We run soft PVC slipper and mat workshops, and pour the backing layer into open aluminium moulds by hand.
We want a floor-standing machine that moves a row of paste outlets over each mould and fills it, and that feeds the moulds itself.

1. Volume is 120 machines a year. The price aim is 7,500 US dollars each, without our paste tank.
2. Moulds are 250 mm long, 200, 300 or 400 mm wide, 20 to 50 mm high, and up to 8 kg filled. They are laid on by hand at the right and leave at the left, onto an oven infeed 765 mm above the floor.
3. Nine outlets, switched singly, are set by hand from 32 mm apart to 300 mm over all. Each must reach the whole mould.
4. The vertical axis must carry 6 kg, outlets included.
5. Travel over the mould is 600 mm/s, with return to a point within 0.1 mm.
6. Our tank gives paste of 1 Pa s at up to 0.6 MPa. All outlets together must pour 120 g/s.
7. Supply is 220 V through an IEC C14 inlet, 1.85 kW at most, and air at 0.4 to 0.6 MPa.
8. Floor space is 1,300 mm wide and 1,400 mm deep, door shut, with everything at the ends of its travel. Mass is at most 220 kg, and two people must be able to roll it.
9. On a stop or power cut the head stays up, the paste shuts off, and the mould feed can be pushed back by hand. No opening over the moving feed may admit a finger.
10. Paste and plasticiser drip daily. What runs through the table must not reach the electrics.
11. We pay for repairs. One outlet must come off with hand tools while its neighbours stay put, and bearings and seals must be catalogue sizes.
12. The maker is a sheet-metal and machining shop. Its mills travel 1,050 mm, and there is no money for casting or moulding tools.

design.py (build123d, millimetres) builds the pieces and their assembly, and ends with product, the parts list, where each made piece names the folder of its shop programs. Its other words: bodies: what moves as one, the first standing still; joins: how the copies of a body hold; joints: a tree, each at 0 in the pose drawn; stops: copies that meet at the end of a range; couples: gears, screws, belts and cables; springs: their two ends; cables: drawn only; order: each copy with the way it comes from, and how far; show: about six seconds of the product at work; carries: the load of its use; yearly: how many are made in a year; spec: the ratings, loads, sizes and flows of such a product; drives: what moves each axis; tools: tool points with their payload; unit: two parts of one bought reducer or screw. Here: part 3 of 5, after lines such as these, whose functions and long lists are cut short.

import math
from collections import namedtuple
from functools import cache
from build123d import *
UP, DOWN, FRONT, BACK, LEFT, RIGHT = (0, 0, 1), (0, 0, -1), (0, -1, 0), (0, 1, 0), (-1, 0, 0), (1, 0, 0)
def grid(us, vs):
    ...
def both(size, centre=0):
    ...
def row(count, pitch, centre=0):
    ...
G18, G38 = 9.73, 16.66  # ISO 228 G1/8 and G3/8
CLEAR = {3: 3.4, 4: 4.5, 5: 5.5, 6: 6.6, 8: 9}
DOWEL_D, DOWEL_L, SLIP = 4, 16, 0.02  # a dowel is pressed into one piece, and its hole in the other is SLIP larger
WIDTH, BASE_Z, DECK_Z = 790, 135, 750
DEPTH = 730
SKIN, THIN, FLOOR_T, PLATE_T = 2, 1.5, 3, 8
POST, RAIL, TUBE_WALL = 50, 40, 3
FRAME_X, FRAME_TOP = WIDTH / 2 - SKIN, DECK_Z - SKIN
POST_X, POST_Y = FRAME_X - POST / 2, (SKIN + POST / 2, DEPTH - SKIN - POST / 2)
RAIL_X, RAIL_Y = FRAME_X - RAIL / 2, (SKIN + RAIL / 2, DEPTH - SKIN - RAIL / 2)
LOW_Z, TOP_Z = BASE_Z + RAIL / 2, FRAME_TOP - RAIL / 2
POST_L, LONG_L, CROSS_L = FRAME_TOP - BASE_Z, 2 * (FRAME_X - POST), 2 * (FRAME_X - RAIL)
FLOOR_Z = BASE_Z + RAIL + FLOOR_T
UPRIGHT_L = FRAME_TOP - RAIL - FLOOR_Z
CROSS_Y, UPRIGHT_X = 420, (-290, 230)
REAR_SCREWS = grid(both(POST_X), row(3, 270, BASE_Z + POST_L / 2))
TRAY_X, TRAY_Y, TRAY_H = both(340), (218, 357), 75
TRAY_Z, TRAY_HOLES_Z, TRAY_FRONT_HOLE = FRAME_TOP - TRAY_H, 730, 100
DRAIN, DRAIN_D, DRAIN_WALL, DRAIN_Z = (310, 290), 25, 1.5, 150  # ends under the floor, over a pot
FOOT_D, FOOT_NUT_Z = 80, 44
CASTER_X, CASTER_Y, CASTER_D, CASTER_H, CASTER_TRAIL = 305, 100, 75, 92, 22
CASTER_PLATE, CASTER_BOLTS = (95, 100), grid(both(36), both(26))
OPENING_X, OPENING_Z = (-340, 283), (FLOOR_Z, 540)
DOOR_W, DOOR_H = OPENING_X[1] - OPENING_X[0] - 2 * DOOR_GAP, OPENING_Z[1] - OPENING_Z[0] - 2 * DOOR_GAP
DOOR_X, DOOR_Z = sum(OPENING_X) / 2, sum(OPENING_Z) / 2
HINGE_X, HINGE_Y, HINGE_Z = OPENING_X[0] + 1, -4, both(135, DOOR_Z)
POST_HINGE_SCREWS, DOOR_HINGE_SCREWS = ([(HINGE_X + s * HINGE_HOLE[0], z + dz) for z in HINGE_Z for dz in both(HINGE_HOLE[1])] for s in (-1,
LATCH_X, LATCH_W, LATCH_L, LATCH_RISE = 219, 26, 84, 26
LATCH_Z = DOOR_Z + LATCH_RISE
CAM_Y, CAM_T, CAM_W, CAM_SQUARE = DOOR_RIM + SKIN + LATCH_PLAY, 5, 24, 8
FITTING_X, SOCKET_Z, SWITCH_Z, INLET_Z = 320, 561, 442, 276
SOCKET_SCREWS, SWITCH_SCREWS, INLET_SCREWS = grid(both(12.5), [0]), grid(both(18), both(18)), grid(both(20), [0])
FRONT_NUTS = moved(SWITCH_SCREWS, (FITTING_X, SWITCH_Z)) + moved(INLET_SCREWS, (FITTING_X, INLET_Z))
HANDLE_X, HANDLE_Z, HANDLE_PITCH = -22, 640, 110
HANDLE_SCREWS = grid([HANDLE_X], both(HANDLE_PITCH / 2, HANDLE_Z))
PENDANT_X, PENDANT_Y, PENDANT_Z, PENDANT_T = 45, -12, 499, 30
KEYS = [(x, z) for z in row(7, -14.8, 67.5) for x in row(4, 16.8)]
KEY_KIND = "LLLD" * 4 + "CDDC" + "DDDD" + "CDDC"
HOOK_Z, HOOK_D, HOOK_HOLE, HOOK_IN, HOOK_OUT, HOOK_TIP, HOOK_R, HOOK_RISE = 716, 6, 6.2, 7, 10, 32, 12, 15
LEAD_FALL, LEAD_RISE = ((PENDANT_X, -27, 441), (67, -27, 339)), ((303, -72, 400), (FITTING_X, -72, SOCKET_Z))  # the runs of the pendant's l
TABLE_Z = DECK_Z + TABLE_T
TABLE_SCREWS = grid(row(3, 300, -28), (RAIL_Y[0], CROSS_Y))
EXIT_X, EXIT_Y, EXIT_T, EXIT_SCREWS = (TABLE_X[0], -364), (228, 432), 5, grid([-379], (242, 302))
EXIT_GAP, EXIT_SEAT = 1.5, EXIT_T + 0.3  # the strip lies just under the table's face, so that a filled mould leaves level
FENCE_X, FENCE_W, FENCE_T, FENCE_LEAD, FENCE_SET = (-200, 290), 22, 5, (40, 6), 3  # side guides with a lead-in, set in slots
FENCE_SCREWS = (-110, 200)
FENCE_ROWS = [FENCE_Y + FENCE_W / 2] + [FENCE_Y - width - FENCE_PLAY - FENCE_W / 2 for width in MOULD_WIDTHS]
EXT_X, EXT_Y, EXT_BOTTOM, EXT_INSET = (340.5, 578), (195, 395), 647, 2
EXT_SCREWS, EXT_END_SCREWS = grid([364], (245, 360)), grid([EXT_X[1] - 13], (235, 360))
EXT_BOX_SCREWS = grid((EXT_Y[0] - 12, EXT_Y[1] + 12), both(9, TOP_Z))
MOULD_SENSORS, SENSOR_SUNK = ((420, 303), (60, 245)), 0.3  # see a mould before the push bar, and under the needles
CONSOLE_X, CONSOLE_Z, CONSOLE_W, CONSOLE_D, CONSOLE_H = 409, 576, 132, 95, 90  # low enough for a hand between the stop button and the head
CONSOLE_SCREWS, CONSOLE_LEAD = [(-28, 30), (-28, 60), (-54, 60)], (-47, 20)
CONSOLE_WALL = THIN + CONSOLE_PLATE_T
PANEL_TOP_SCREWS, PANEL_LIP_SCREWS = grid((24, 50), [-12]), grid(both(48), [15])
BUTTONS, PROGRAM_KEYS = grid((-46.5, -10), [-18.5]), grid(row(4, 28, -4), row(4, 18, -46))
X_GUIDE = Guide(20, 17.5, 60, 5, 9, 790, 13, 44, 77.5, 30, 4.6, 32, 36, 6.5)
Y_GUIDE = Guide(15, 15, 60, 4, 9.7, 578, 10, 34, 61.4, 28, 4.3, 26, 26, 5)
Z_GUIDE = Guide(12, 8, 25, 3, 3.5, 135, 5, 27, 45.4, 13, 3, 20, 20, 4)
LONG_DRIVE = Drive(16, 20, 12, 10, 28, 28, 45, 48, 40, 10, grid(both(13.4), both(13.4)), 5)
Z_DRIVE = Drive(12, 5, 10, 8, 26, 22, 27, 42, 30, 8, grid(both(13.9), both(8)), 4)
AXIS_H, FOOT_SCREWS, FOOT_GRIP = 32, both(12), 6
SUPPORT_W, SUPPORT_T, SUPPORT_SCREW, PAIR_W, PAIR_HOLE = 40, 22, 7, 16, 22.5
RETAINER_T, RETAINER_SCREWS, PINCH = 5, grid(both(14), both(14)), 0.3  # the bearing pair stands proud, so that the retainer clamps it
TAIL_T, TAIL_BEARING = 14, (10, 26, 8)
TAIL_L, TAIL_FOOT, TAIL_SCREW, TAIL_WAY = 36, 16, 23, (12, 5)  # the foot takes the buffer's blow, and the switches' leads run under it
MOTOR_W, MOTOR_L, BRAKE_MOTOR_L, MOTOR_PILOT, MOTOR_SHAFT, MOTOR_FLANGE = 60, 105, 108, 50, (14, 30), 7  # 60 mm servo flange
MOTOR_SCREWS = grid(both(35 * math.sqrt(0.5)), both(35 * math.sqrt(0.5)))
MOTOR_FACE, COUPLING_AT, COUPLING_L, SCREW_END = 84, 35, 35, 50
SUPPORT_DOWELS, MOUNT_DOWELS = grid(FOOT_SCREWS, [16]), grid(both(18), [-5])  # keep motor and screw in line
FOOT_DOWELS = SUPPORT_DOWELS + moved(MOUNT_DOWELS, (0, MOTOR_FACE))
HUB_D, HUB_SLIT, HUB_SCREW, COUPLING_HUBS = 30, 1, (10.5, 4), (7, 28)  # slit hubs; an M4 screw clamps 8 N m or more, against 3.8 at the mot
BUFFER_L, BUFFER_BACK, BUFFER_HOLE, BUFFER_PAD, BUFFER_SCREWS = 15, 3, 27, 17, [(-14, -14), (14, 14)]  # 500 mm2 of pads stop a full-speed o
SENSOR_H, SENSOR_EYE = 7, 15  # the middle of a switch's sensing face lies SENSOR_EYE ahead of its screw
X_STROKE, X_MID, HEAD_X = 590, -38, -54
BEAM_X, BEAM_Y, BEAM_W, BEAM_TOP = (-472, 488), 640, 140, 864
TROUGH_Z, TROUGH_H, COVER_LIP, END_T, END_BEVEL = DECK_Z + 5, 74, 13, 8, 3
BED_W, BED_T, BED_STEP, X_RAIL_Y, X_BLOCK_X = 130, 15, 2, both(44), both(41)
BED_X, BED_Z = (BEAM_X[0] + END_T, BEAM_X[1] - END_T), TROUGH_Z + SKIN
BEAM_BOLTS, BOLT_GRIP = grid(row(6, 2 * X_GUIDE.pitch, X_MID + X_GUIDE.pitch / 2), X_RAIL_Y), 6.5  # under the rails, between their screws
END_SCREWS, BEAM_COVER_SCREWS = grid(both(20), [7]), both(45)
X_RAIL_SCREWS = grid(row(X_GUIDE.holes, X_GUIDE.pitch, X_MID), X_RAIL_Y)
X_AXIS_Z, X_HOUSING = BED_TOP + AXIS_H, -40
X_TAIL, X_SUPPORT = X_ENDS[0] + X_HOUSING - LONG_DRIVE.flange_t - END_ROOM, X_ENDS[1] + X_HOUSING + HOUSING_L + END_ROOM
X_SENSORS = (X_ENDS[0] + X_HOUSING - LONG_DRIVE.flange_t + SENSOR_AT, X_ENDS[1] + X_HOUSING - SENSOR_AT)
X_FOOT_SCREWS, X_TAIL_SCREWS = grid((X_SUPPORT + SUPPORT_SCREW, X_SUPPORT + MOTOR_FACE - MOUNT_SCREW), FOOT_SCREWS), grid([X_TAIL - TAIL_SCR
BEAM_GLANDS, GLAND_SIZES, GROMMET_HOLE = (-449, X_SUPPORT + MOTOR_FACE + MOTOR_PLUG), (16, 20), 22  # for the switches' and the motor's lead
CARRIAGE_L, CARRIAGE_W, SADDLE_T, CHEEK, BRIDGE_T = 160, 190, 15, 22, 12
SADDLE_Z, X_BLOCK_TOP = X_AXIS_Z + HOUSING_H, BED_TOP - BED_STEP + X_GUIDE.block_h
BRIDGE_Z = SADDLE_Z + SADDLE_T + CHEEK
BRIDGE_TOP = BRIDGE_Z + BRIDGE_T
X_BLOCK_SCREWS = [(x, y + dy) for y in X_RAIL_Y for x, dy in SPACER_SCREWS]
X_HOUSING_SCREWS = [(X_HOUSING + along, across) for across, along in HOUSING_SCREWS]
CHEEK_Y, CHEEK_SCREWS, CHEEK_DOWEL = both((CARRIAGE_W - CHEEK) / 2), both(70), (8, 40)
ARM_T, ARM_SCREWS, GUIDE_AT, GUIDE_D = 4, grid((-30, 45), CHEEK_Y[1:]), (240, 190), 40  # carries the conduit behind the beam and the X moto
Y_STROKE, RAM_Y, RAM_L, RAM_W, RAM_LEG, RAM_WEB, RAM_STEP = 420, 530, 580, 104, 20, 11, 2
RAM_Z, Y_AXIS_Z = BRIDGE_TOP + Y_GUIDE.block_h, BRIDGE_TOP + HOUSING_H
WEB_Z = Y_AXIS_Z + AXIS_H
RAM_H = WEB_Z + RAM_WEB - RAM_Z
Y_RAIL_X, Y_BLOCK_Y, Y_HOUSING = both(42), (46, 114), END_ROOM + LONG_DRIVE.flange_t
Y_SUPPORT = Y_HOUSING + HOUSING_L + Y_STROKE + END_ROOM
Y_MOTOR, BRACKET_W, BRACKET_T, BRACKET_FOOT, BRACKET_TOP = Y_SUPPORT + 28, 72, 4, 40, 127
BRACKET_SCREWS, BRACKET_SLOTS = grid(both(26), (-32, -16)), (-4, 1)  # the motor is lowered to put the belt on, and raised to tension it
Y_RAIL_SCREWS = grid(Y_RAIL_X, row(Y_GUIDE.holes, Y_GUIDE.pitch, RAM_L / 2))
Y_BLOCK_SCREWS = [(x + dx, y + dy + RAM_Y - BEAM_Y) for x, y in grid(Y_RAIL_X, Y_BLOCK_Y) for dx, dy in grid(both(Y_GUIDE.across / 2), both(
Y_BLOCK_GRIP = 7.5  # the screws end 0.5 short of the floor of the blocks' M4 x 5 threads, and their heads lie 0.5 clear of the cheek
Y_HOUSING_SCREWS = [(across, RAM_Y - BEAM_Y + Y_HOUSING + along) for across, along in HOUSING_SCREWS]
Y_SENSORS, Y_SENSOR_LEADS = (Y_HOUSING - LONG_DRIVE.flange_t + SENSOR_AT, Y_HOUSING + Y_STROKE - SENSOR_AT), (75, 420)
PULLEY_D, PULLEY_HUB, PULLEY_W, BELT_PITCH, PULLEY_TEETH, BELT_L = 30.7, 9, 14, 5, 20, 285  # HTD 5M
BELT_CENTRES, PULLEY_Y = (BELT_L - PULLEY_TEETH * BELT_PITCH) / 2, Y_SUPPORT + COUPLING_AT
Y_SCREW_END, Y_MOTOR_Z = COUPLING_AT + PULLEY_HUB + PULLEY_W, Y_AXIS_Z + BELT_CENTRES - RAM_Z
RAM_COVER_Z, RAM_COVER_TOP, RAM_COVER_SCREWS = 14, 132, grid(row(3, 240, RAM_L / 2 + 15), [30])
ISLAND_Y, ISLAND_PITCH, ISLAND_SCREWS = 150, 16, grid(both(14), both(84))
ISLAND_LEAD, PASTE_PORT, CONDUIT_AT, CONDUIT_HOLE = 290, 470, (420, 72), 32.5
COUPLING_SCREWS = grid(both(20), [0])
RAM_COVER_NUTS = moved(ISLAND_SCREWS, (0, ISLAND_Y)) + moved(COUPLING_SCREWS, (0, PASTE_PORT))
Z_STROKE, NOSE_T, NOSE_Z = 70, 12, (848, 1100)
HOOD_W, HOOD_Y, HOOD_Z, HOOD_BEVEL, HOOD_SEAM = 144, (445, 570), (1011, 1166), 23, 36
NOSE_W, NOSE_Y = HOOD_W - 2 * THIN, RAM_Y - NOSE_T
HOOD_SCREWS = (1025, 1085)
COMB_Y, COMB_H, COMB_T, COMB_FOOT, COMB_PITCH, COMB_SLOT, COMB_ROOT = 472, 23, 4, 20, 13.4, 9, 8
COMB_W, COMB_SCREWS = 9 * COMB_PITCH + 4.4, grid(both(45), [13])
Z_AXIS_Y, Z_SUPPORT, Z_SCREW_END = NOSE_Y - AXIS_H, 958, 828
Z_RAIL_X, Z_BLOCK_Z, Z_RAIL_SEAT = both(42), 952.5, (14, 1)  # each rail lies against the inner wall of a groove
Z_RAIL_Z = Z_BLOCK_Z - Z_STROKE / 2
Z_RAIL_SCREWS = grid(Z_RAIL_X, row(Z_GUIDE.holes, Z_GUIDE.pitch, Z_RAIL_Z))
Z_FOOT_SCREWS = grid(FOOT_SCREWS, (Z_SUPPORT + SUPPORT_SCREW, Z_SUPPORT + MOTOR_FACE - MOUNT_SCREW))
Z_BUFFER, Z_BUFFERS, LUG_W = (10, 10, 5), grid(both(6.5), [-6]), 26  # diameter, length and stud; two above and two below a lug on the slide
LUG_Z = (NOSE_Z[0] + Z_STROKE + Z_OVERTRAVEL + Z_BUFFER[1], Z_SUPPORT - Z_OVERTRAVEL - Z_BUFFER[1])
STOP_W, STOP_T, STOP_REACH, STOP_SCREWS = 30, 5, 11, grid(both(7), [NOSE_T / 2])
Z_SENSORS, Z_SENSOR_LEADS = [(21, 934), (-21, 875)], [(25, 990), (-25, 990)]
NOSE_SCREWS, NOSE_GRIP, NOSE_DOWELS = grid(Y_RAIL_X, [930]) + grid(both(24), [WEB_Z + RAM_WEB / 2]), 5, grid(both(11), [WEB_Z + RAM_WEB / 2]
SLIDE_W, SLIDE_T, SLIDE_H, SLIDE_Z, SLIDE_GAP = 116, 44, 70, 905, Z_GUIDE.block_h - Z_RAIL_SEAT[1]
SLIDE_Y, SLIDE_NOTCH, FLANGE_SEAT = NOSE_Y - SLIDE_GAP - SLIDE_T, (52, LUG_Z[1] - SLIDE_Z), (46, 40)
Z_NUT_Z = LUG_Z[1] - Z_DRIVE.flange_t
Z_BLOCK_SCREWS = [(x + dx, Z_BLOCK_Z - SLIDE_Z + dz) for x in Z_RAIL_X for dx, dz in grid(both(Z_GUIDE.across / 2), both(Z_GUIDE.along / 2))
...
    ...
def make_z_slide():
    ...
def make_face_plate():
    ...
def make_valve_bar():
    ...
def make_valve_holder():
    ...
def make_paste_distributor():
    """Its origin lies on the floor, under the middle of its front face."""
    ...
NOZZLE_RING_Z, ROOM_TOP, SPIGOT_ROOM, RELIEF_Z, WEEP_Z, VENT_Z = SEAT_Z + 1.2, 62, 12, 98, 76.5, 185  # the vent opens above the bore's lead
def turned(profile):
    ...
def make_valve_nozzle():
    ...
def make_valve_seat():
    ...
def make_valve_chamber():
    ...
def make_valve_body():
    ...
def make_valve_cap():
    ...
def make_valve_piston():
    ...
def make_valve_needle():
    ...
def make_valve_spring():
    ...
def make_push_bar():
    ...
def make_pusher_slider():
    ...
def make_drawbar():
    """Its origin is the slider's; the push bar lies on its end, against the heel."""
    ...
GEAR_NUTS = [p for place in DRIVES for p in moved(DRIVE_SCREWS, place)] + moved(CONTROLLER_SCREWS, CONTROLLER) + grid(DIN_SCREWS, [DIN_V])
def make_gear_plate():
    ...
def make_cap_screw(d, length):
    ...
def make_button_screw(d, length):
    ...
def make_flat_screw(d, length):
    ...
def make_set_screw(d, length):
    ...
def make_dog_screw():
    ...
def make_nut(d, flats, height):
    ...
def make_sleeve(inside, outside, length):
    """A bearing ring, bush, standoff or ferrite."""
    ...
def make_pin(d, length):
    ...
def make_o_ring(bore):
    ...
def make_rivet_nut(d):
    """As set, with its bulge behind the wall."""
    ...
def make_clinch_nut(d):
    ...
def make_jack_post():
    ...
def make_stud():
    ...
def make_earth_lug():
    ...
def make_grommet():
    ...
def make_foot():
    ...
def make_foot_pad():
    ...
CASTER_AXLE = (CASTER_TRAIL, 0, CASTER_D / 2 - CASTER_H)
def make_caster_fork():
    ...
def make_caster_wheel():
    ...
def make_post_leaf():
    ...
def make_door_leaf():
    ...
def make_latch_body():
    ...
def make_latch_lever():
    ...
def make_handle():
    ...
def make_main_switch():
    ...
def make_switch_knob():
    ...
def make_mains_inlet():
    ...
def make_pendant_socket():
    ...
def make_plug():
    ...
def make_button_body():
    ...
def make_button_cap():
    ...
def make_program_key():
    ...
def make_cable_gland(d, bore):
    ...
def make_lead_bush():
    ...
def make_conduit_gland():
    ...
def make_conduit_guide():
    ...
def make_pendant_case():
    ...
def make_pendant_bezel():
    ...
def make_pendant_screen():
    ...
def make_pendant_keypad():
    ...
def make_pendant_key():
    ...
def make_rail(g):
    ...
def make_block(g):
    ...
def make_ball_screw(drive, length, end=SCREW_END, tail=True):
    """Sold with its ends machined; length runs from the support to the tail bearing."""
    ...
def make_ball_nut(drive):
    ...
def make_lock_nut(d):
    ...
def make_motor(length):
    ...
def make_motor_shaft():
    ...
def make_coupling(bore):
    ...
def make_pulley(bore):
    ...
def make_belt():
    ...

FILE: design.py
def make_buffer():
    """A steel back, and four pads that the heads of the ball nut's screws pass between."""
    with BuildPart() as part:
        extrude(rounded(Plane.XY, [(0, 0)], SUPPORT_W, SUPPORT_W, 2), BUFFER_BACK)
        block(SUPPORT_W, BUFFER_PAD, (0, BUFFER_L))
        block(BUFFER_PAD, SUPPORT_W, (0, BUFFER_L))
        disc(BUFFER_HOLE, 0, BUFFER_L, Mode.SUBTRACT)
        countersink(xy(BUFFER_SCREWS, BUFFER_BACK), UP, 4, BUFFER_BACK)
    return part.part


def make_z_buffer():
    d, length, stud = Z_BUFFER
    with BuildPart() as part:
        turned([(4, -stud), (4, 0), (d, 0), (d, length - 1), (d - 2, length)])
    return part.part


def make_home_switch():
    with BuildPart() as part:
        block((-21, 7), 12, (0, SENSOR_H))
        counterbore([(0, 0, SENSOR_H)], UP, 3, SENSOR_H, 3.5)
    return part.part


def make_mould_sensor():
    with BuildPart() as part:
        turned([(9, -42), (9, -36), (12, -36), (12, 0)])
    return part.part


# Bought air and paste fittings


def make_elbow(thread, length, tube_d, barrel, height, reach):
    """Screwed in along z; the tube leaves toward +y."""
    with BuildPart() as part:
        disc(thread, -length, 0)
        extrude(hexagon(0, barrel - 1.5), 3)
        disc(barrel - 2, 3, height)
        boss([(0, -barrel / 2, height)], BACK, barrel, reach + barrel / 2)
        disc(0.6 * tube_d, -length, height, Mode.SUBTRACT)
        drill([(0, reach, height)], BACK, 0.7 * tube_d, reach + 0.35 * tube_d)
    return part.part


def make_fitting(thread, tube_d, length):
    with BuildPart() as part:
        turned([(thread, -6), (thread, 0), (tube_d + 5, 0), (tube_d + 5, length - 3), (tube_d + 3, length - 3), (tube_d + 3, length - 1.5), (tube_d + 5, length - 1.5), (tube_d + 5, length)])
        extrude(hexagon(0, max(tube_d + 5, thread + 2.5) - 0.2), 6)
        disc(0.75 * tube_d, -6, length, Mode.SUBTRACT)
    return part.part


def make_valve_island():
    with BuildPart() as part:
        block(36, 178, (0, 4))
        block(36, 154, (0, 22))
        for y in row(9, ISLAND_PITCH):
            block(30, both(7.5, y), (22, 40))
            block((-15, 5), both(6, y), (40, 46))
        boss(yz(grid(row(9, ISLAND_PITCH), [12]), 18), RIGHT, 9, 8)
        block(36, (72, 77), (0, 46))
        boss([(4.5, 77, 36)], BACK, 12, 14)  # air inlet
        block((-10, -2), (77, 89), (30, 42))  # plug
        drill(xy(ISLAND_SCREWS, 4), UP, CLEAR[3], 4)
    return part.part


def make_paste_coupling():
    with BuildPart() as part:
        block(50, 24, (0, 4))
        block(26, 24, (0, 30))
        boss([(0, -30, 17)], BACK, 24, 72)
        boss([(0, -30, 17)], BACK, 13, 72, Mode.SUBTRACT)
        drill(xy(COUPLING_SCREWS, 4), UP, CLEAR[3], 4)
    return part.part


CYLINDER_PORTS = xz(grid(CYLINDER_ENDS, [0]), CYLINDER_W / 2)
PISTON_L = CYLINDER_L - 2 * CYLINDER_CAP - PUSH_STROKE


def make_cylinder():
    half, inside = CYLINDER_W / 2, CYLINDER_L - 2 * CYLINDER_CAP
    with BuildPart() as part:
        block(CYLINDER_L, CYLINDER_W, CYLINDER_W)
        boss([(-inside / 2, 0, 0)], RIGHT, CYLINDER_BORE, inside, Mode.SUBTRACT)
        block(inside, 6.06, (-half, 0), Mode.SUBTRACT)
        for x in REED_X:
            block(both(11, x), (half, half + 5), 6)
        drill(CYLINDER_PORTS, BACK, G18, 7)
        drill(xy(CYLINDER_SCREWS, half), UP, 5, 12)
    return part.part


def make_cylinder_carrier():
    under = -CYLINDER_W / 2 - CARRIER_T
    with BuildPart() as part:
        boss([(-PISTON_L / 2, 0, 0)], RIGHT, CYLINDER_BORE - 0.06, PISTON_L)
        block(CARRIER_L, 6, (under, 0))
        block(CARRIER_L, 33, (under, -CYLINDER_W / 2 - 0.5))
        drill(xy(CARRIER_SCREWS, under), DOWN, 5, 10)
    return part.part


def make_pusher_valve():
    with BuildPart() as part:
        block((-30, 30), 35, (0, 22))
        for side in (-1, 1):
            block((side * 30, side * 86), 30, (0, 22))
            block((side * 58, side * 84), (15, 44), (1, 21))
        boss([(-9, 17.5, 11), (9, 17.5, 11)], BACK, 14, 14)
        boss([(0, -17.5, 11)], FRONT, 14, 14)
        boss([(-18, -17.5, 11), (18, -17.5, 11)], FRONT, 10, 16)
        drill(xy(grid(AIR_SET_SCREWS, [0]), 22), UP, CLEAR[4], 22)
    return part.part


def make_air_block():
    with BuildPart() as part:
        block(64, 30, (0, 22))
        boss([(-16, 15, 11)], BACK, 22, 42)  # pressure switch
        boss([(32, 0, 11)], RIGHT, 14, 14)
        boss([(-16, -15, 11), (16, -15, 11)], FRONT, 14, 14)
        drill(xy(grid(AIR_SET_SCREWS, [0]), 22), UP, CLEAR[4], 22)
    return part.part


def make_regulator():
    with BuildPart() as part:
        block(52, (20, 54), (0, 3))
        block(52, (20, 24), (0, 40))
        block(40, 40, (12, 52))
        boss([(0, 20, 36)], BACK, 28, 16)
        boss([(0, -20, 32)], FRONT, 34, 70)
        boss([(0, -90, 32)], FRONT, 9, 14)
        disc(40, 52, 70)
        boss([(-34, 0, 32)], RIGHT, 15, 80)
        drill(xy(REGULATOR_SCREWS, 3), UP, CLEAR[4], 3)
    return part.part


# Bought electrical units


def make_fan():
    with BuildPart() as part:
        extrude(rounded(Plane.XY, [(0, 0)], 120, 120, 6), 25)
        disc(114, 0, 25, Mode.SUBTRACT)
        disc(42, 0, 22)
        for angle in (0, 90):
            Box(116, 4, 3, rotation=(0, 0, angle), align=(Align.CENTER, Align.CENTER, Align.MIN))
        with Locations((0, 0, 13)), PolarLocations(37, 7):
            Box(36, 22, 1.5, rotation=(35, 0, 0))
        drill(xy(FAN_SCREWS, 25), UP, 4, 25)
    return part.part


def make_servo_drive():
    with BuildPart() as part:
        block(44, 172, (0, 3))
        block(44, 148, (0, 135))
        for z in row(9, 13, 68):
            block((-22, -12), 148, both(4.5, z), Mode.SUBTRACT)
        for x, y, h in DRIVE_PLUGS.values():
            block(both(7, x), both(h / 2, y), (135, 147))
        drill(xy(DRIVE_SCREWS, 3), UP, CLEAR[4], 3)
    return part.part


def make_controller():
    with BuildPart() as part:
        block(148, 96, (0, 3))
        block(122, 96, (0, 30))
        for y in both(39):
            block(110, both(6, y), (30, 42))
        drill(xy(CONTROLLER_SCREWS, 3), UP, CLEAR[4], 3)
    return part.part


def make_din_rail():
    with BuildPart() as part:
        block(DIN_L, 27, (0, 7.5))
        block(DIN_L, 35, (6.5, 7.5))
        block(DIN_L, 25, (1, 7.5), Mode.SUBTRACT)
        drill(xy(grid(DIN_SCREWS, [0]), 1), UP, CLEAR[4], 1)
    return part.part


def din_unit(w, h, depth, nose, ways=1):
    """A case that clips on the rail, with a step of terminals above and below its nose."""
    with BuildPart() as part:
        block(w, h, (7.5, depth - 16))
        block(w, nose, (7.5, depth))
        for side in (-1, 1):
            extrude(outline(Plane.YZ, [(side * y, z) for y, z in ((17.6, 7.5), (17.6, 6.45), (17, 6.45), (17.6, 3.5), (19, 3.5), (19, 7.5))]), w / 2, both=True)
        for x in row(ways - 1, w / ways):
            block(both(0.3, x), h, (depth - 22, depth), Mode.SUBTRACT)
    return part.part


DIN_UNITS = {"Contactor": (45, 78, 92, 44, 1), "Mains filter": (45, 90, 70, 50, 1), "Power supply": (40, 125, 120, 100, 1), "Terminals": (62, 56, 54, 20, 10), "Breaker": (36, 82, 78, 45, 2),
             "Earth terminals": (25, 56, 54, 20, 4)}


# Places


def on(place, points, way, part):
    """Copies of a part on points of a placed piece."""
    return [place * spot * part for spot in at(points, way)]


def frame(origin, x, z):
    return Plane(origin, x_dir=x, z_dir=z).location


def front_fitting(z, y=0):
    return frame((FITTING_X, y, z), RIGHT, FRONT)


HERE = Location()
CORNERS = grid(both(POST_X), POST_Y)
ALONG_Y = Rot(0, 0, 90)
CASTERS = [Pos(sx * CASTER_X, y, BASE_Z) * Rot(0, 0, 90 - 90 * sx) for sx in (-1, 1) for y in (CASTER_Y, DEPTH - CASTER_Y)]
CASTER_PLATES = [Pos(sx * CASTER_X, y, BASE_Z + PLATE_T / 2) * Rot(flip, 90 - 90 * sx, 0) for sx in (-1, 1) for y, flip in ((CASTER_Y, 0), (DEPTH - CASTER_Y, 180))]
LATCH = Pos(LATCH_X, 0, LATCH_Z)
PENDANT = Pos(PENDANT_X, PENDANT_Y, PENDANT_Z)
PLUGS = [PENDANT * frame((0, -PENDANT_T / 2, 0), RIGHT, DOWN), front_fitting(SOCKET_Z, -1)]
FERRITES = [at([a], tuple(Vector(b) - Vector(a)))[0] * Pos(0, 0, along) for (a, b), along in ((LEAD_FALL, 40), (LEAD_RISE, 77))]
CONSOLE = Pos(CONSOLE_X, 0, CONSOLE_Z)
GEAR = frame((GEAR_X, CROSS_Y - RAIL / 2 - GEAR_T, GEAR_Z), RIGHT, FRONT)
AIR_BLOCK, PUSHER_VALVE = (frame((x, CROSS_Y - RAIL / 2, AIR_SET_Z), RIGHT, FRONT) for x in UPRIGHT_X)
AIR_INLET = frame((REGULATOR[0], DEPTH, REGULATOR[1]), LEFT, BACK)
CYLINDER, SLIDER = Pos(0, PUSH_Y, CYLINDER_Z), Pos(CARRIER_X, PUSH_Y, SLIDER_Z)
TRAY_GROMMETS = at(xz(grid(TRAY_REAR_HOLES, [TRAY_HOLES_Z]), TRAY_Y[1] - SKIN), FRONT) + at([(TRAY_FRONT_HOLE, TRAY_Y[0] + SKIN, TRAY_HOLES_Z)], BACK)
BED, CARRIAGE, RAM = Pos(0, BEAM_Y, BED_Z), Pos(HEAD_X, BEAM_Y, 0), Pos(HEAD_X, RAM_Y, RAM_Z)
NOSE, SLIDE, HOOD = Pos(HEAD_X, NOSE_Y, 0), Pos(HEAD_X, SLIDE_Y, SLIDE_Z), Pos(HEAD_X, HOOD_Y[0], HOOD_Z[0])
BAR, MANIFOLD = Pos(HEAD_X, BAR_Y, BAR_Z), Pos(HEAD_X + MANIFOLD_X, BAR_Y + BAR_T, 0)
HOSE_PORT = MANIFOLD * Pos(0, MANIFOLD_BORE, MANIFOLD_Z[1])
VALVES = [Pos(HEAD_X + x, VALVE_Y, TIP_Z) for x in VALVE_X]
HOLDERS = [Pos(HEAD_X + x, VALVE_Y, BAR_Z) for x in VALVE_X]
PASTE_PORTS = [v * frame((0, PASTE_FLAT, PASTE_Z), LEFT, BACK) * Rot(0, 0, PASTE_SWIVEL) for v in VALVES]
AIR_PORTS = [v * frame((0, AIR_FLAT, AIR_Z), LEFT, BACK) for v in VALVES]
ISLAND, PASTE_INLET = RAM * Pos(0, ISLAND_Y, RAM_COVER_TOP), RAM * Pos(0, PASTE_PORT, RAM_COVER_TOP)
SENSOR_GLANDS, MOTOR_GLANDS = (at([(x, BEAM_Y + BEAM_W / 2, X_AXIS_Z), *xz([rear], DEPTH)], BACK) for x, rear in zip(BEAM_GLANDS, REAR_GLANDS))
BEHIND_SKIN = Pos(0, 0, -SKIN) * Rot(180, 0, 0)
DOOR, COMB = Pos(DOOR_X, 0, DOOR_Z), Pos(HEAD_X, COMB_Y, HOOD_Z[1])
EARTHS = [*at(xy(FLOOR_STUDS, FLOOR_Z)), GEAR * Pos(EARTH), DOOR * Pos(*DOOR_STUD, THIN - DOOR_H / 2), *at(xz([REAR_STUD], DEPTH - SKIN), FRONT)]
EARTH_SHEETS = [FLOOR_T] * len(FLOOR_STUDS) + [GEAR_T, THIN, SKIN]
GLANDS = [frame((REAR_CONDUIT[0], DEPTH, REAR_CONDUIT[1]), RIGHT, BACK), RAM * frame((RAM_W / 2 + THIN, *CONDUIT_AT), BACK, RIGHT)]

X_SCREW = frame((X_SUPPORT, BEAM_Y, X_AXIS_Z), BACK, RIGHT)
Y_SCREW = frame((HEAD_X, RAM_Y + Y_SUPPORT, Y_AXIS_Z), RIGHT, BACK)
Z_SCREW = frame((HEAD_X, Z_AXIS_Y, Z_SUPPORT), LEFT, UP)
X_NUT, Y_NUT = X_SCREW * Pos(0, 0, HEAD_X + X_HOUSING - X_SUPPORT), Y_SCREW * Pos(0, 0, Y_HOUSING - Y_SUPPORT)
Z_NUT = frame((HEAD_X, Z_AXIS_Y, Z_NUT_Z), RIGHT, DOWN)
X_MOTOR, Z_MOTOR = X_SCREW * Pos(0, 0, MOTOR_FACE), Z_SCREW * Pos(0, 0, MOTOR_FACE)
Y_MOTOR_AT = frame((HEAD_X, RAM_Y + Y_MOTOR, Y_AXIS_Z + BELT_CENTRES), RIGHT, FRONT)
SCREW_PULLEY, MOTOR_PULLEY = Y_SCREW * Pos(0, 0, COUPLING_AT), RAM * frame((0, PULLEY_Y, Y_MOTOR_Z), LEFT, BACK)
X_COUPLING, Z_COUPLING, BRACKET = X_SCREW * Pos(0, 0, COUPLING_AT), Z_SCREW * Pos(0, 0, COUPLING_AT), RAM * Pos(0, Y_MOTOR, RAM_H)
X_BUFFERS, Y_BUFFERS = ([screw * Pos(0, 0, -length), screw * Rot(180, 0, 0)] for screw, length in ((X_SCREW, X_SUPPORT - X_TAIL), (Y_SCREW, Y_SUPPORT)))
CONDUIT_GUIDE = CARRIAGE * Pos(*GUIDE_AT, SADDLE_Z)
PAIR, LOCK = Pos(0, 0, SUPPORT_T - PAIR_W), Pos(0, 0, SUPPORT_T)
X_TAIL_AT, Y_TAIL_AT = X_SCREW * Pos(0, 0, X_TAIL - X_SUPPORT - TAIL_BEARING[2]), Y_SCREW * Pos(0, 0, -Y_SUPPORT - TAIL_BEARING[2])
X_HOME, X_LIMIT = (BED * frame((x, 0, BED_T), way, UP) for x, way in zip(X_SENSORS, (RIGHT, LEFT)))

Y_HOME, Y_LIMIT = (frame((HEAD_X, RAM_Y + y, WEB_Z), way, DOWN) for y, way in zip(Y_SENSORS, (BACK, FRONT)))
Z_HOME, Z_LIMIT = (NOSE * frame((x, 0, z), UP, FRONT) for x, z in Z_SENSORS)


def keys(kind):
    return [PENDANT * Pos(x, -PENDANT_T, z) for (x, z), k in zip(KEYS, KEY_KIND) if k == kind]


def hub_screws(place, *heights):
    return on(place, [(*HUB_SCREW, z) for z in heights], BACK, make_cap_screw(4, 12))


if __name__ == "__main__":
    cap, button, flat = make_cap_screw, make_button_screw, make_flat_screw
    rear_post, long_rail, side_rail, upright = make_rear_post(), make_long_rail(), make_side_rail(), make_upright()
    foot_plate, caster_plate, foot, foot_pad, fork, wheel = make_foot_plate(), make_caster_plate(), make_foot(), make_foot_pad(), make_caster_fork(), make_caster_wheel()
    post_leaf, door_leaf, plug, key, grommet, gland = make_post_leaf(), make_door_leaf(), make_plug(), make_pendant_key(), make_grommet(), make_conduit_gland()
    button_body, button_cap, program_key, drive, ring_nut = make_button_body(), make_button_cap(), make_program_key(), make_servo_drive(), make_nut(22, 27, 5)
    tray_end, fence, drawbar, mould_sensor = make_tray_end(), make_fence(), make_drawbar(), make_mould_sensor()
    beam_end, spacer, cheek, dowel = make_beam_end(), make_block_spacer(), make_carriage_cheek(), make_pin(DOWEL_D, DOWEL_L)
    x_rail, y_rail, z_rail, x_block, y_block, z_block = (make(g) for make in (make_rail, make_block) for g in (X_GUIDE, Y_GUIDE, Z_GUIDE))
    support, retainer, housing, mount, ball_nut = make_screw_support(), make_bearing_retainer(), make_nut_housing(), make_motor_mount(), make_ball_nut(LONG_DRIVE)
    motor, shaft, buffer, z_buffer, switch = make_motor(MOTOR_L), make_motor_shaft(), make_buffer(), make_z_buffer(), make_home_switch()
    rivet, clinch, stud, lug, jack_post = make_rivet_nut, make_clinch_nut, make_stud(), make_earth_lug(), make_jack_post()
    holder, body, chamber, nozzle, valve_cap = make_valve_holder(), make_valve_body(), make_valve_chamber(), make_valve_nozzle(), make_valve_cap()
    needle, piston, bush, spring, valve_seat, dog_screw = make_valve_needle(), make_valve_piston(), make_sleeve(ROD_D + 0.02, BUSH_D, BUSH_L), make_valve_spring(), make_valve_seat(), make_dog_screw()
    paste_elbow, air_elbow = make_elbow(*PASTE_ELBOW), make_elbow(*AIR_ELBOW)
    post_z, piston_top = BASE_Z + POST_L / 2, PISTON_Z + PISTON_H
    assembly = Compound(children=[
        Pos(-POST_X, POST_Y[0], post_z) * make_hinge_post(),  # Hinge post-1
        Pos(POST_X, POST_Y[0], post_z) * make_console_post(),  # Console post-1
        *[Pos(x, POST_Y[1], post_z) * Rot(0, 0, 180) * rear_post for x in both(POST_X)],  # Rear post
        *[Pos(0, y, z) * long_rail for y, z in ((RAIL_Y[0], LOW_Z), (RAIL_Y[1], LOW_Z), (RAIL_Y[1], TOP_Z))],  # Long rail
        Pos(0, RAIL_Y[0], TOP_Z) * make_front_rail(),  # Front rail-1
        *[Pos(x, DEPTH / 2, z) * ALONG_Y * side_rail for x, z in ((-RAIL_X, LOW_Z), (RAIL_X, LOW_Z), (-RAIL_X, TOP_Z))],  # Side rail
        Pos(RAIL_X, DEPTH / 2, TOP_Z) * ALONG_Y * make_extension_rail(),  # Extension rail-1
        Pos(0, CROSS_Y, LOW_Z) * make_floor_rail(),  # Floor rail-1
        Pos(0, CROSS_Y, TOP_Z) * make_table_rail(),  # Table rail-1
        Pos(0, BEAM_Y, TOP_Z) * make_beam_rail(),  # Beam rail-1
        *[Pos(x, CROSS_Y, FLOOR_Z + UPRIGHT_L / 2) * upright for x in UPRIGHT_X],  # Upright
        *on(HERE, xy(CORNERS, BASE_Z - PLATE_T), UP, foot_plate),  # Foot plate
        *on(HERE, xy(CORNERS, BASE_Z - PLATE_T), DOWN, make_nut(16, 24, 13)),  # Weld nut
        *[place * caster_plate for place in CASTER_PLATES],  # Caster plate
        *on(HERE, xz(REAR_SCREWS, DEPTH - SKIN), BACK, rivet(5)),  # Rear nut
        *on(CONSOLE, xz(CONSOLE_SCREWS, SKIN), FRONT, rivet(5)),  # Console nut
        *on(HERE, yz(EXT_BOX_SCREWS, FRAME_X), RIGHT, rivet(5)),  # Box nut
        *on(GEAR, xy(GEAR_SCREWS, -GEAR_T), UP, rivet(5)),  # Gear plate nut
        *[s for place in (AIR_BLOCK, PUSHER_VALVE) for s in on(place, xy(grid(AIR_SET_SCREWS, [0]), 0), UP, rivet(4))],  # Air set nut
        *on(HERE, xy(TABLE_SCREWS + EXT_SCREWS, FRAME_TOP), UP, rivet(6)),  # Table nut
        Pos(0, DEPTH / 2, FLOOR_Z - FLOOR_T) * make_floor(),  # Floor-1
        HERE * make_front_skin(),  # Front skin-1
        HERE * make_front_stiffener(),  # Front stiffener-1
        *on(HERE, xz(FRONT_NUTS, SKIN), BACK, clinch(3)),  # Front nut
        Pos(-WIDTH / 2, 0, 0) * make_left_skin(),  # Left skin-1
        Pos(FRAME_X, 0, 0) * make_right_skin(),  # Right skin-1
        Pos(0, 0, FRAME_TOP) * make_deck(),  # Deck-1
        Pos(0, 0, TRAY_Z) * make_drip_tray(),  # Drip tray-1
        *[Pos(x, 0, TRAY_Z) * tray_end for x in both(TRAY_X[1] + SKIN / 2)],  # Tray end
        Pos(*DRAIN, DRAIN_Z) * make_drain_pipe(),  # Drain pipe-1
        *[place * grommet for place in TRAY_GROMMETS],  # Tray grommet
        Pos(OPENING_X[1], 0, LATCH_Z) * make_door_stop(),  # Door stop-1
        Pos(0, DEPTH, 0) * make_rear_skin(),  # Rear skin-1
        *on(HERE, xz(REAR_SCREWS, DEPTH), BACK, button(5, 16)),  # Rear screw
        *on(HERE, xy(CORNERS, 0), UP, foot),  # Foot
        *on(HERE, xy(CORNERS, 0), UP, foot_pad),  # Foot pad
        *on(HERE, xy(CORNERS, FOOT_NUT_Z), UP, make_nut(16, 24, 14.8)),  # Foot nut
        *[place * fork for place in CASTERS],  # Caster fork
        *[place * frame(CASTER_AXLE, RIGHT, BACK) * wheel for place in CASTERS],  # Caster wheel
        *[s for place in CASTERS for s in on(place, xy(CASTER_BOLTS, -3), DOWN, cap(6, 12))],  # Caster bolt
        DOOR * make_door(),  # Door-1
        *on(HERE, xz(DOOR_HINGE_SCREWS, THIN), BACK, clinch(3)),  # Door nut
        *[Pos(HINGE_X, HINGE_Y, z) * post_leaf for z in HINGE_Z],  # Post leaf
        *[Pos(HINGE_X, HINGE_Y, z) * door_leaf for z in HINGE_Z],  # Door leaf
        *on(HERE, xz(POST_HINGE_SCREWS, -2), FRONT, button(3, 8)),  # Post leaf screw
        *on(HERE, xz(DOOR_HINGE_SCREWS, -2), FRONT, button(3, 6)),  # Door leaf screw
        LATCH * make_latch_body(),  # Latch body-1
        LATCH * make_latch_lever(),  # Latch lever-1
        LATCH * frame((0, THIN, 0), RIGHT, BACK) * ring_nut,  # Latch nut-1
        LATCH * frame((0, CAM_Y, 0), RIGHT, BACK) * make_latch_cam(),  # Latch cam-1
        LATCH * frame((0, CAM_Y + CAM_T, 0), RIGHT, BACK) * button(5, 10),  # Cam screw-1
        Pos(HANDLE_X, 0, HANDLE_Z) * make_handle(),  # Handle-1
        *on(HERE, xz(HANDLE_SCREWS, SKIN), BACK, button(6, 12)),  # Handle screw
        front_fitting(SWITCH_Z) * make_main_switch(),  # Main switch-1
        front_fitting(SWITCH_Z) * make_switch_knob(),  # Switch knob-1
        *on(front_fitting(SWITCH_Z), xy(SWITCH_SCREWS, 4), UP, button(3, 8)),  # Switch screw
        front_fitting(INLET_Z) * make_mains_inlet(),  # Mains inlet-1
        *on(front_fitting(INLET_Z), xy(INLET_SCREWS, 3), UP, button(3, 8)),  # Inlet screw
        front_fitting(SOCKET_Z) * make_pendant_socket(),  # Pendant socket-1
        *on(front_fitting(SOCKET_Z), xy(SOCKET_SCREWS, 1), UP, jack_post),  # Jack post
        *[place * plug for place in PLUGS],  # Plug
        *[s for place in PLUGS for s in on(place, xy(SOCKET_SCREWS, 21), UP, button(3, 20))],  # Plug screw
        *[place * make_sleeve(6.1, 17, 36) for place in FERRITES],  # Ferrite
        Pos(PENDANT_X, 0, HOOK_Z) * make_pendant_hook(),  # Pendant hook-1
        PENDANT * make_pendant_case(),  # Pendant case-1
        PENDANT * make_pendant_bezel(),  # Pendant bezel-1
        PENDANT * make_pendant_screen(),  # Pendant screen-1
        PENDANT * make_pendant_keypad(),  # Pendant keypad-1
        *[place * key for place in keys("L")],  # Number key
        *[place * key for place in keys("D")],  # Function key
        *[place * key for place in keys("C")],  # Jog key
        CONSOLE * make_console_box(),  # Console box-1
        CONSOLE * Pos(0, -THIN, 0) * make_console_plate(),  # Console plate-1
        *on(CONSOLE, xz(CONSOLE_SCREWS, -CONSOLE_WALL), FRONT, button(5, 20)),  # Console screw
        *on(CONSOLE, xy(PANEL_TOP_SCREWS, CONSOLE_H - 2 * THIN), DOWN, clinch(3)) + on(CONSOLE, xz(PANEL_LIP_SCREWS, 2 * THIN - CONSOLE_D), BACK, clinch(3)),  # Panel nut
        CONSOLE * frame((CONSOLE_LEAD[0], -CONSOLE_WALL, CONSOLE_LEAD[1]), RIGHT, FRONT) * make_lead_bush(),  # Lead bush-1
        CONSOLE * make_console_panel(),  # Console panel-1
        *on(CONSOLE, xy(PANEL_TOP_SCREWS, CONSOLE_H), UP, button(3, 6)) + on(CONSOLE, xz(PANEL_LIP_SCREWS, -CONSOLE_D), FRONT, button(3, 6)),  # Panel screw
        CONSOLE * Pos(*BUTTONS[0], CONSOLE_H) * button_body,  # Stop button-1
        CONSOLE * Pos(*BUTTONS[0], CONSOLE_H) * button_cap,  # Stop cap-1
        CONSOLE * Pos(*BUTTONS[1], CONSOLE_H) * button_body,  # Start button-1
        CONSOLE * Pos(*BUTTONS[1], CONSOLE_H) * button_cap,  # Start cap-1
        *on(CONSOLE, xy(BUTTONS, CONSOLE_H - THIN), DOWN, ring_nut),  # Button nut
        *on(CONSOLE * CONSOLE_FACE.location, xy(PROGRAM_KEYS, 0), UP, program_key),  # Program key
        *on(CONSOLE * CONSOLE_FACE.location, xy(PROGRAM_KEYS, 0), UP, make_nut(7, 10, 1.8)),  # Key nut
        Pos(0, 0, DECK_Z) * make_table(),  # Table-1
        *on(HERE, xy(TABLE_SCREWS, TABLE_Z), UP, flat(6, 30)),  # Table screw
        Pos(0, 0, TABLE_Z - EXIT_SEAT) * make_exit_strip(),  # Exit strip-1
        *on(HERE, xy(EXIT_SCREWS, TABLE_Z - EXIT_SEAT + EXIT_T), UP, flat(5, 12)),  # Exit strip screw
        *[frame((0, y, TABLE_Z + FENCE_T / 2), RIGHT, way) * fence for y, way in zip(FENCE_ROWS, (UP, DOWN))],  # Fence
        *on(HERE, xy(grid(FENCE_SCREWS, FENCE_ROWS[:2]), TABLE_Z + FENCE_T), UP, button(5, 12)),  # Fence screw
        Pos(WIDTH / 2, 0, EXT_BOTTOM) * make_extension_box(),  # Extension box-1
        *on(HERE, yz(EXT_BOX_SCREWS, WIDTH / 2 + SKIN), RIGHT, cap(5, 16)),  # Box screw
        *on(HERE, xy(EXT_END_SCREWS, DECK_Z - SKIN), DOWN, clinch(4)),  # Extension nut
        Pos(0, 0, DECK_Z) * make_extension_plate(),  # Extension plate-1
        *on(HERE, xy(EXT_SCREWS, DECK_Z + 8), UP, cap(6, 25)),  # Extension screw
        *on(HERE, xy(EXT_END_SCREWS, TABLE_Z), UP, flat(4, 20)),  # Extension end screw
        *on(HERE, xy(MOULD_SENSORS, TABLE_Z - SENSOR_SUNK), UP, mould_sensor),  # Mould sensor
        *on(HERE, xy(MOULD_SENSORS, DECK_Z), DOWN, make_nut(12, 17, 4)),  # Sensor nut
        CYLINDER * make_cylinder(),  # Cylinder-1
        CYLINDER * Pos(CARRIER_X, 0, 0) * make_cylinder_carrier(),  # Cylinder carrier-1
        *on(CYLINDER, xy(CYLINDER_SCREWS, TABLE_Z - CYLINDER_Z), UP, flat(5, 25)),  # Pusher screw
        *on(CYLINDER, CYLINDER_PORTS, BACK, make_fitting(G18, 8, 18)),  # Cylinder fitting
        SLIDER * make_pusher_slider(),  # Pusher slider-1
        *on(SLIDER, xy(CARRIER_SCREWS, SLIDER_H - 8), DOWN, cap(5, 16)),  # Slider screw
        Pos(PUSH_X, PUSH_Y, TABLE_Z + PUSH_GAP) * make_push_bar(),  # Push bar-1
        *[Pos(CARRIER_X, y, SLIDER_Z) * drawbar for y in SLOT_Y],  # Drawbar
        *[s for side, way in ((-1, FRONT), (1, BACK)) for s in on(SLIDER, xz(DRAWBAR_SCREWS, side * (SLIDER_W / 2 + DRAWBAR_T)), way, button(5, 12))],  # Drawbar screw
        Pos(0, 0, FRAME_TOP) * make_beam_riser(),  # Beam riser-1
        Pos(0, BEAM_Y, TROUGH_Z) * make_beam_trough(),  # Beam trough-1
        BED * make_beam_bed(),  # Beam bed-1
        *on(BED, xy(BEAM_BOLTS, BOLT_GRIP), UP, cap(6, 16)),  # Beam bolt
        *[BED * Pos(x, 0, 0) * beam_end for x in (BED_X[0] - END_T / 2, BED_X[1] + END_T / 2)],  # Beam end
        *on(BED, yz(END_SCREWS, BEAM_X[0]), LEFT, button(5, 16)) + on(BED, yz(END_SCREWS, BEAM_X[1]), RIGHT, button(5, 16)),  # End screw
        Pos(0, BEAM_Y, BEAM_TOP) * make_beam_cover(),  # Beam cover-1
        Pos(sum(BEAM_X) / 2, BEAM_Y, BEAM_TOP - THIN) * make_cover_rib(),  # Cover rib-1
        *on(Pos(0, BEAM_Y, 0), xy(grid((BED_X[0] - END_T / 2, BED_X[1] + END_T / 2), BEAM_COVER_SCREWS), BEAM_TOP), UP, button(4, 8)),  # Beam cover screw
        *[place * make_cable_gland(GLAND_SIZES[0], 7) for place in SENSOR_GLANDS],  # Sensor gland
        *[place * BEHIND_SKIN * make_nut(GLAND_SIZES[0], 22, 5) for place in SENSOR_GLANDS],  # Sensor gland nut
        *[place * make_cable_gland(GLAND_SIZES[1], 14.5) for place in MOTOR_GLANDS],  # Motor gland
        *[place * BEHIND_SKIN * make_nut(GLAND_SIZES[1], 26, 5) for place in MOTOR_GLANDS],  # Motor gland nut
        *on(HERE, xz([AIR_GROMMET], DEPTH), BACK, grommet) + on(HERE, yz([EXT_LEAD], WIDTH / 2), RIGHT, grommet),  # Grommet
        *[BED * Pos(X_MID, y, BED_T - BED_STEP) * x_rail for y in X_RAIL_Y],  # X rail
        *on(BED, xy(X_RAIL_SCREWS, BED_T - BED_STEP + X_GUIDE.seat), UP, cap(5, 16)),  # X rail screw
        *[BED * Pos(HEAD_X + x, y, BED_T - BED_STEP) * x_block for y in X_RAIL_Y for x in X_BLOCK_X],  # X block
        *[place * support for place in (X_SCREW, Y_SCREW)],  # Screw support
        Z_SCREW * make_z_support(),  # Z support-1
        *[place * LOCK * retainer for place in (X_SCREW, Y_SCREW, Z_SCREW)],  # Bearing retainer
        *[s for place in (X_SCREW, Y_SCREW, Z_SCREW) for s in on(place * LOCK, xy(RETAINER_SCREWS, RETAINER_T), UP, button(4, 12))],  # Retainer screw
        *[place * PAIR * make_sleeve(LONG_DRIVE.journal, 17.1, PAIR_W) for place in (X_SCREW, Y_SCREW)],  # Thrust inner ring
        *[place * PAIR * make_sleeve(17.2, LONG_DRIVE.seat, PAIR_W) for place in (X_SCREW, Y_SCREW)],  # Thrust outer ring
        Z_SCREW * PAIR * make_sleeve(Z_DRIVE.journal, 15.1, PAIR_W),  # Z inner ring-1
        Z_SCREW * PAIR * make_sleeve(15.2, Z_DRIVE.seat, PAIR_W),  # Z outer ring-1
        *[place * make_sleeve(TAIL_BEARING[0], 15.1, TAIL_BEARING[2]) for place in (X_TAIL_AT, Y_TAIL_AT)],  # Tail inner ring
        *[place * make_sleeve(15.2, *TAIL_BEARING[1:]) for place in (X_TAIL_AT, Y_TAIL_AT)],  # Tail outer ring
        *[place * LOCK * make_lock_nut(LONG_DRIVE.journal) for place in (X_SCREW, Y_SCREW)],  # Lock nut
        Z_SCREW * LOCK * make_lock_nut(Z_DRIVE.journal),  # Z lock nut-1
        X_SCREW * Pos(0, 0, X_TAIL - X_SUPPORT) * make_tail_support(),  # Tail support-1
        *[place * housing for place in (X_NUT, Y_NUT)],  # Nut housing
        *[s for place in (X_NUT, Y_NUT) for s in on(place, xy(LONG_DRIVE.screws, -LONG_DRIVE.flange_t), DOWN, cap(5, 20))],  # Flange screw
        *[place * mount for place in (X_MOTOR, Z_MOTOR)],  # Motor mount
        *[s for place in (X_MOTOR, Z_MOTOR) for s in on(place, xy(MOTOR_SCREWS, MOTOR_FLANGE), UP, cap(5, 16))],  # Motor screw
        *[s for place, points in ((X_SCREW, FOOT_DOWELS), (Y_SCREW, SUPPORT_DOWELS), (Z_SCREW, FOOT_DOWELS)) for s in on(place, xz(points, -AXIS_H - DOWEL_L / 2), BACK, dowel)],  # Foot dowel
        X_SCREW * make_ball_screw(LONG_DRIVE, X_SUPPORT - X_TAIL),  # X ball screw-1
        X_NUT * ball_nut,  # X ball nut-1
        X_MOTOR * motor,  # X motor-1
        X_MOTOR * shaft,  # X motor shaft-1
        X_COUPLING * make_coupling(LONG_DRIVE.end),  # X coupling-1
        *hub_screws(X_COUPLING, *COUPLING_HUBS),  # X hub screw
        *on(BED, xy(X_FOOT_SCREWS, 0), DOWN, flat(5, 25)),  # X foot screw
        *on(BED, xy(X_TAIL_SCREWS, BED_T + TAIL_FOOT), UP, cap(5, 25)),  # Tail screw
        *[place * buffer for place in X_BUFFERS],  # X buffer
        *[s for place in X_BUFFERS + Y_BUFFERS for s in on(place, xy(BUFFER_SCREWS, BUFFER_BACK), UP, flat(4, 8))],  # Buffer screw
        *[place * switch for place in (X_HOME, Y_HOME, Z_HOME)],  # Home switch
        *[place * Pos(0, 0, 3.5) * cap(3, 8) for place in (X_HOME, Y_HOME, Z_HOME)],  # Home screw
        *[place * switch for place in (X_LIMIT, Y_LIMIT, Z_LIMIT)],  # Limit switch
        *[place * Pos(0, 0, 3.5) * cap(3, 8) for place in (X_LIMIT, Y_LIMIT, Z_LIMIT)],  # Limit screw
        *[CARRIAGE * Pos(0, y, X_BLOCK_TOP) * spacer for y in X_RAIL_Y],  # Block spacer
        CARRIAGE * Pos(0, 0, SADDLE_Z) * make_saddle(),  # Saddle-1
        *on(CARRIAGE, xy(X_BLOCK_SCREWS, SADDLE_Z + 7), UP, cap(5, 45)),  # X block screw
        *on(CARRIAGE, xy(X_HOUSING_SCREWS, SADDLE_Z + FOOT_GRIP), UP, cap(5, 16)),  # X housing screw
        CARRIAGE * Pos(0, 0, SADDLE_Z) * make_conduit_arm(),  # Conduit arm-1
        *on(CARRIAGE, xy(ARM_SCREWS, SADDLE_Z - ARM_T), DOWN, cap(5, 16)),  # Arm screw
        CONDUIT_GUIDE * make_conduit_guide(),  # Conduit guide-1
        CONDUIT_GUIDE * Pos(0, 0, -ARM_T) * Rot(180, 0, 0) * make_nut(GUIDE_D, 46, 6),  # Guide nut-1
        *on(CARRIAGE, xy(grid([0], CHEEK_Y), SADDLE_Z + 4), UP, make_pin(*CHEEK_DOWEL)),  # Cheek dowel
        *[CARRIAGE * Pos(0, y, SADDLE_Z + SADDLE_T) * cheek for y in CHEEK_Y],  # Carriage cheek
        CARRIAGE * Pos(0, 0, BRIDGE_Z) * make_bridge_plate(),  # Bridge plate-1
        *on(CARRIAGE, xy(grid(CHEEK_SCREWS, CHEEK_Y), BRIDGE_Z + 6), UP, cap(6, 40)),  # Cheek screw
        *[RAM * frame((x, y, 0), BACK, DOWN) * y_block for x, y in grid(Y_RAIL_X, Y_BLOCK_Y)],  # Y block
        *on(CARRIAGE, xy(Y_BLOCK_SCREWS, BRIDGE_TOP - Y_BLOCK_GRIP), DOWN, cap(4, 12)),  # Y block screw
        *on(CARRIAGE, xy(Y_HOUSING_SCREWS, BRIDGE_TOP - FOOT_GRIP), DOWN, cap(5, 16)),  # Y housing screw
        RAM * make_ram(),  # Ram-1
        *[RAM * frame((x, RAM_L / 2, 0), BACK, DOWN) * y_rail for x in Y_RAIL_X],  # Y rail
        *on(RAM, xy(Y_RAIL_SCREWS, -Y_GUIDE.seat), DOWN, cap(4, 16)),  # Y rail screw
        Y_SCREW * make_ball_screw(LONG_DRIVE, Y_SUPPORT, Y_SCREW_END),  # Y ball screw-1
        Y_NUT * ball_nut,  # Y ball nut-1
        *on(RAM, xy(grid(FOOT_SCREWS, [Y_SUPPORT + SUPPORT_SCREW]), RAM_H - RAM_WEB + FOOT_GRIP), UP, cap(5, 16)),  # Y support screw
        BRACKET * make_motor_bracket(),  # Motor bracket-1
        *on(BRACKET, xy(BRACKET_SCREWS, BRACKET_T), UP, cap(5, 12)),  # Bracket screw
        *on(Y_MOTOR_AT, xy(MOTOR_SCREWS, MOTOR_FLANGE), UP, cap(5, 20)),  # Y motor screw
        *on(Y_MOTOR_AT, xy(MOTOR_SCREWS, -BRACKET_T), DOWN, make_nut(5, 8, 4.7)),  # Y motor nut
        Y_MOTOR_AT * motor,  # Y motor-1
        Y_MOTOR_AT * shaft,  # Y motor shaft-1
        SCREW_PULLEY * make_pulley(LONG_DRIVE.end),  # Screw pulley-1
        MOTOR_PULLEY * make_pulley(MOTOR_SHAFT[0]),  # Motor pulley-1
        *hub_screws(SCREW_PULLEY, PULLEY_HUB / 2) + hub_screws(MOTOR_PULLEY, PULLEY_HUB / 2),  # Pulley screw
        SCREW_PULLEY * Pos(0, 0, PULLEY_HUB + PULLEY_W / 2) * make_belt(),  # Belt-1
        *[place * buffer for place in Y_BUFFERS],  # Y buffer
        RAM * make_ram_cover(),  # Ram cover-1
        *on(RAM, xy(RAM_COVER_NUTS, RAM_COVER_TOP - THIN), DOWN, clinch(3)),  # Ram cover nut
        *on(RAM, yz(RAM_COVER_SCREWS, RAM_W / 2 + THIN), RIGHT, button(4, 8)) + on(RAM, yz(RAM_COVER_SCREWS, -RAM_W / 2 - THIN), LEFT, button(4, 8)),  # Ram cover screw
        ISLAND * make_valve_island(),  # Valve island-1
        *on(ISLAND, xy(ISLAND_SCREWS, 4), UP, cap(3, 8)),  # Island screw
        RAM * Pos(0, ISLAND_LEAD, RAM_COVER_TOP) * grommet,  # Ram grommet-1
        PASTE_INLET * make_paste_coupling(),  # Paste coupling-1
        *on(PASTE_INLET, xy(COUPLING_SCREWS, 4), UP, cap(3, 8)),  # Paste coupling screw
        *[place * gland for place in GLANDS],  # Conduit gland

        *[place * Pos(0, 0, -t) * Rot(180, 0, 0) * make_nut(32, 38, 6) for place, t in zip(GLANDS, (SKIN, THIN))],  # Gland nut
        NOSE * make_nose_plate(),  # Nose plate-1
        *on(NOSE, xz(NOSE_SCREWS, NOSE_T - NOSE_GRIP), FRONT, cap(5, 16)),  # Nose screw
        *on(NOSE, xz(NOSE_DOWELS, NOSE_T - 7), BACK, dowel),  # Nose dowel
        *[NOSE * frame((x, Z_RAIL_SEAT[1], Z_RAIL_Z), UP, FRONT) * z_rail for x in Z_RAIL_X],  # Z rail
        *on(NOSE, xz(Z_RAIL_SCREWS, Z_RAIL_SEAT[1] - Z_GUIDE.seat), FRONT, cap(3, 10)),  # Z rail screw
        *on(NOSE, xz(Z_FOOT_SCREWS, FOOT_GRIP), BACK, cap(5, 16)),  # Z foot screw
        NOSE * Pos(0, 0, NOSE_Z[0]) * make_stop_plate(),  # Stop plate-1
        *on(NOSE, xy(STOP_SCREWS, NOSE_Z[0] - STOP_T), DOWN, cap(5, 16)),  # Stop plate screw
        *on(NOSE, xy(Z_BUFFERS, LUG_Z[1]), UP, z_buffer) + on(NOSE, xy(Z_BUFFERS, LUG_Z[0]), DOWN, z_buffer),  # Z buffer
        Z_SCREW * make_ball_screw(Z_DRIVE, Z_SUPPORT - Z_SCREW_END, tail=False),  # Z ball screw-1
        Z_NUT * make_ball_nut(Z_DRIVE),  # Z ball nut-1
        Z_MOTOR * Rot(0, 0, 180) * make_motor(BRAKE_MOTOR_L),  # Z motor-1
        Z_MOTOR * shaft,  # Z motor shaft-1
        Z_COUPLING * make_coupling(Z_DRIVE.end),  # Z coupling-1
        *hub_screws(Z_COUPLING, *COUPLING_HUBS),  # Z hub screw
        HOOD * make_hood(),  # Hood-1
        HOOD * make_hood_top(),  # Hood top-1
        *[s for side, way in ((1, RIGHT), (-1, LEFT)) for s in on(NOSE, yz(grid([NOSE_T / 2], HOOD_SCREWS), side * HOOD_W / 2), way, button(4, 8))],  # Hood screw
        COMB * make_tube_comb(),  # Tube comb-1
        *on(COMB, xy(COMB_SCREWS, COMB_T), UP, button(3, 8)),  # Comb screw
        *on(COMB, xy(COMB_SCREWS, -THIN), DOWN, clinch(3)),  # Comb nut
        *[NOSE * frame((x, Z_RAIL_SEAT[1], Z_BLOCK_Z), UP, FRONT) * z_block for x in Z_RAIL_X],  # Z block
        SLIDE * make_z_slide(),  # Z slide-1
        *on(SLIDE, xz(Z_BLOCK_SCREWS, SLIDE_T - 17), FRONT, cap(3, 20)),  # Z block screw
        *on(Z_NUT, xy(Z_DRIVE.screws, -Z_DRIVE.flange_t), DOWN, cap(4, 16)),  # Z flange screw
        *on(SLIDE, xz(FLAGS, SLIDE_T), BACK, cap(4, 6)),  # Flag screw
        SLIDE * make_face_plate(),  # Face plate-1
        *on(SLIDE, xz(FACE_SCREWS, -5), FRONT, cap(5, 16)),  # Face screw
        BAR * make_valve_bar(),  # Valve bar-1
        *on(BAR, [(x + dx, BAR_T - 6.5, 0) for x in (0, MANIFOLD_X) for dx in BAR_SCREWS], FRONT, cap(5, 16)),  # Bar screw
        MANIFOLD * make_paste_distributor(),  # Paste distributor-1
        *on(MANIFOLD, xz(MANIFOLD_SCREWS, 0), FRONT, cap(5, 8)),  # Distributor screw
        *on(MANIFOLD, yz(grid([MANIFOLD_BORE], OUTLETS), -MANIFOLD_W / 2), LEFT, make_fitting(G18, 8, 18)),  # Outlet fitting
        HOSE_PORT * make_elbow(*HOSE_ELBOW),  # Inlet fitting-1
        *[place * holder for place in HOLDERS],  # Valve holder
        *[place * Pos(0, HOLDER_BACK + BAR_T / 2, BAR_H / 2 - 1 + 12) * cap(4, 12) for place in HOLDERS],  # Holder screw
        *[place * frame((0, -VALVE_D / 2 - 6, 0), RIGHT, FRONT) * make_set_screw(4, 6) for place in HOLDERS],  # Valve screw
        *[place * body for place in VALVES],  # Valve body
        *[place * chamber for place in VALVES],  # Valve chamber
        *[place * frame((0, DOG_TIP + 6, DOG_Z), RIGHT, BACK) * dog_screw for place in VALVES],  # Chamber screw
        *[place * nozzle for place in VALVES],  # Valve nozzle
        *[place * valve_seat for place in VALVES],  # Valve seat
        *[place * valve_cap for place in VALVES],  # Valve cap
        *[place * needle for place in VALVES],  # Valve needle
        *[place * piston for place in VALVES],  # Valve piston
        *[place * Pos(0, 0, piston_top) * spring for place in VALVES],  # Valve spring
        *[place * Pos(0, 0, (sum(GLAND_Z) - BUSH_L) / 2) * bush for place in VALVES],  # Needle bush
        *[place * Pos(0, 0, GLAND_Z[0] + RING_CORD / 2) * make_o_ring(ROD_D) for place in VALVES],  # Paste seal
        *[place * Pos(0, 0, GLAND_Z[1] - RING_CORD / 2) * make_o_ring(ROD_D) for place in VALVES],  # Air seal
        *[place * Pos(0, 0, (SEAT_Z + NOZZLE_RING_Z) / 2) * make_o_ring(ROOM_D) for place in VALVES],  # Nozzle seal
        *[place * Pos(0, 0, PISTON_Z + PISTON_H / 2) * make_o_ring(9.5) for place in VALVES],  # Piston seal
        *[place * Pos(0, 0, piston_top + PISTON_BOSS[1] + LIFT + 45) * cap(4, 45) for place in VALVES],  # Stroke screw
        *[place * Pos(0, 0, BARREL_TOP + CAP_H) * make_nut(4, 7, 3.2) for place in VALVES],  # Stroke nut
        *[place * paste_elbow for place in PASTE_PORTS],  # Paste elbow
        *[place * air_elbow for place in AIR_PORTS],  # Air elbow
        GEAR * make_gear_plate(),  # Gear plate-1
        *on(GEAR, xy(GEAR_SCREWS, 0), UP, button(5, 16)),  # Gear plate screw
        *on(GEAR, xy(GEAR_NUTS, -GEAR_T), DOWN, clinch(4)),  # Unit nut
        *on(GEAR, xy(DRIVES, 0), UP, drive),  # Servo drive
        GEAR * Pos(CONTROLLER) * make_controller(),  # Controller-1
        *on(GEAR, xy(GEAR_NUTS[:-len(DIN_SCREWS)], 3), UP, button(4, 10)),  # Unit screw
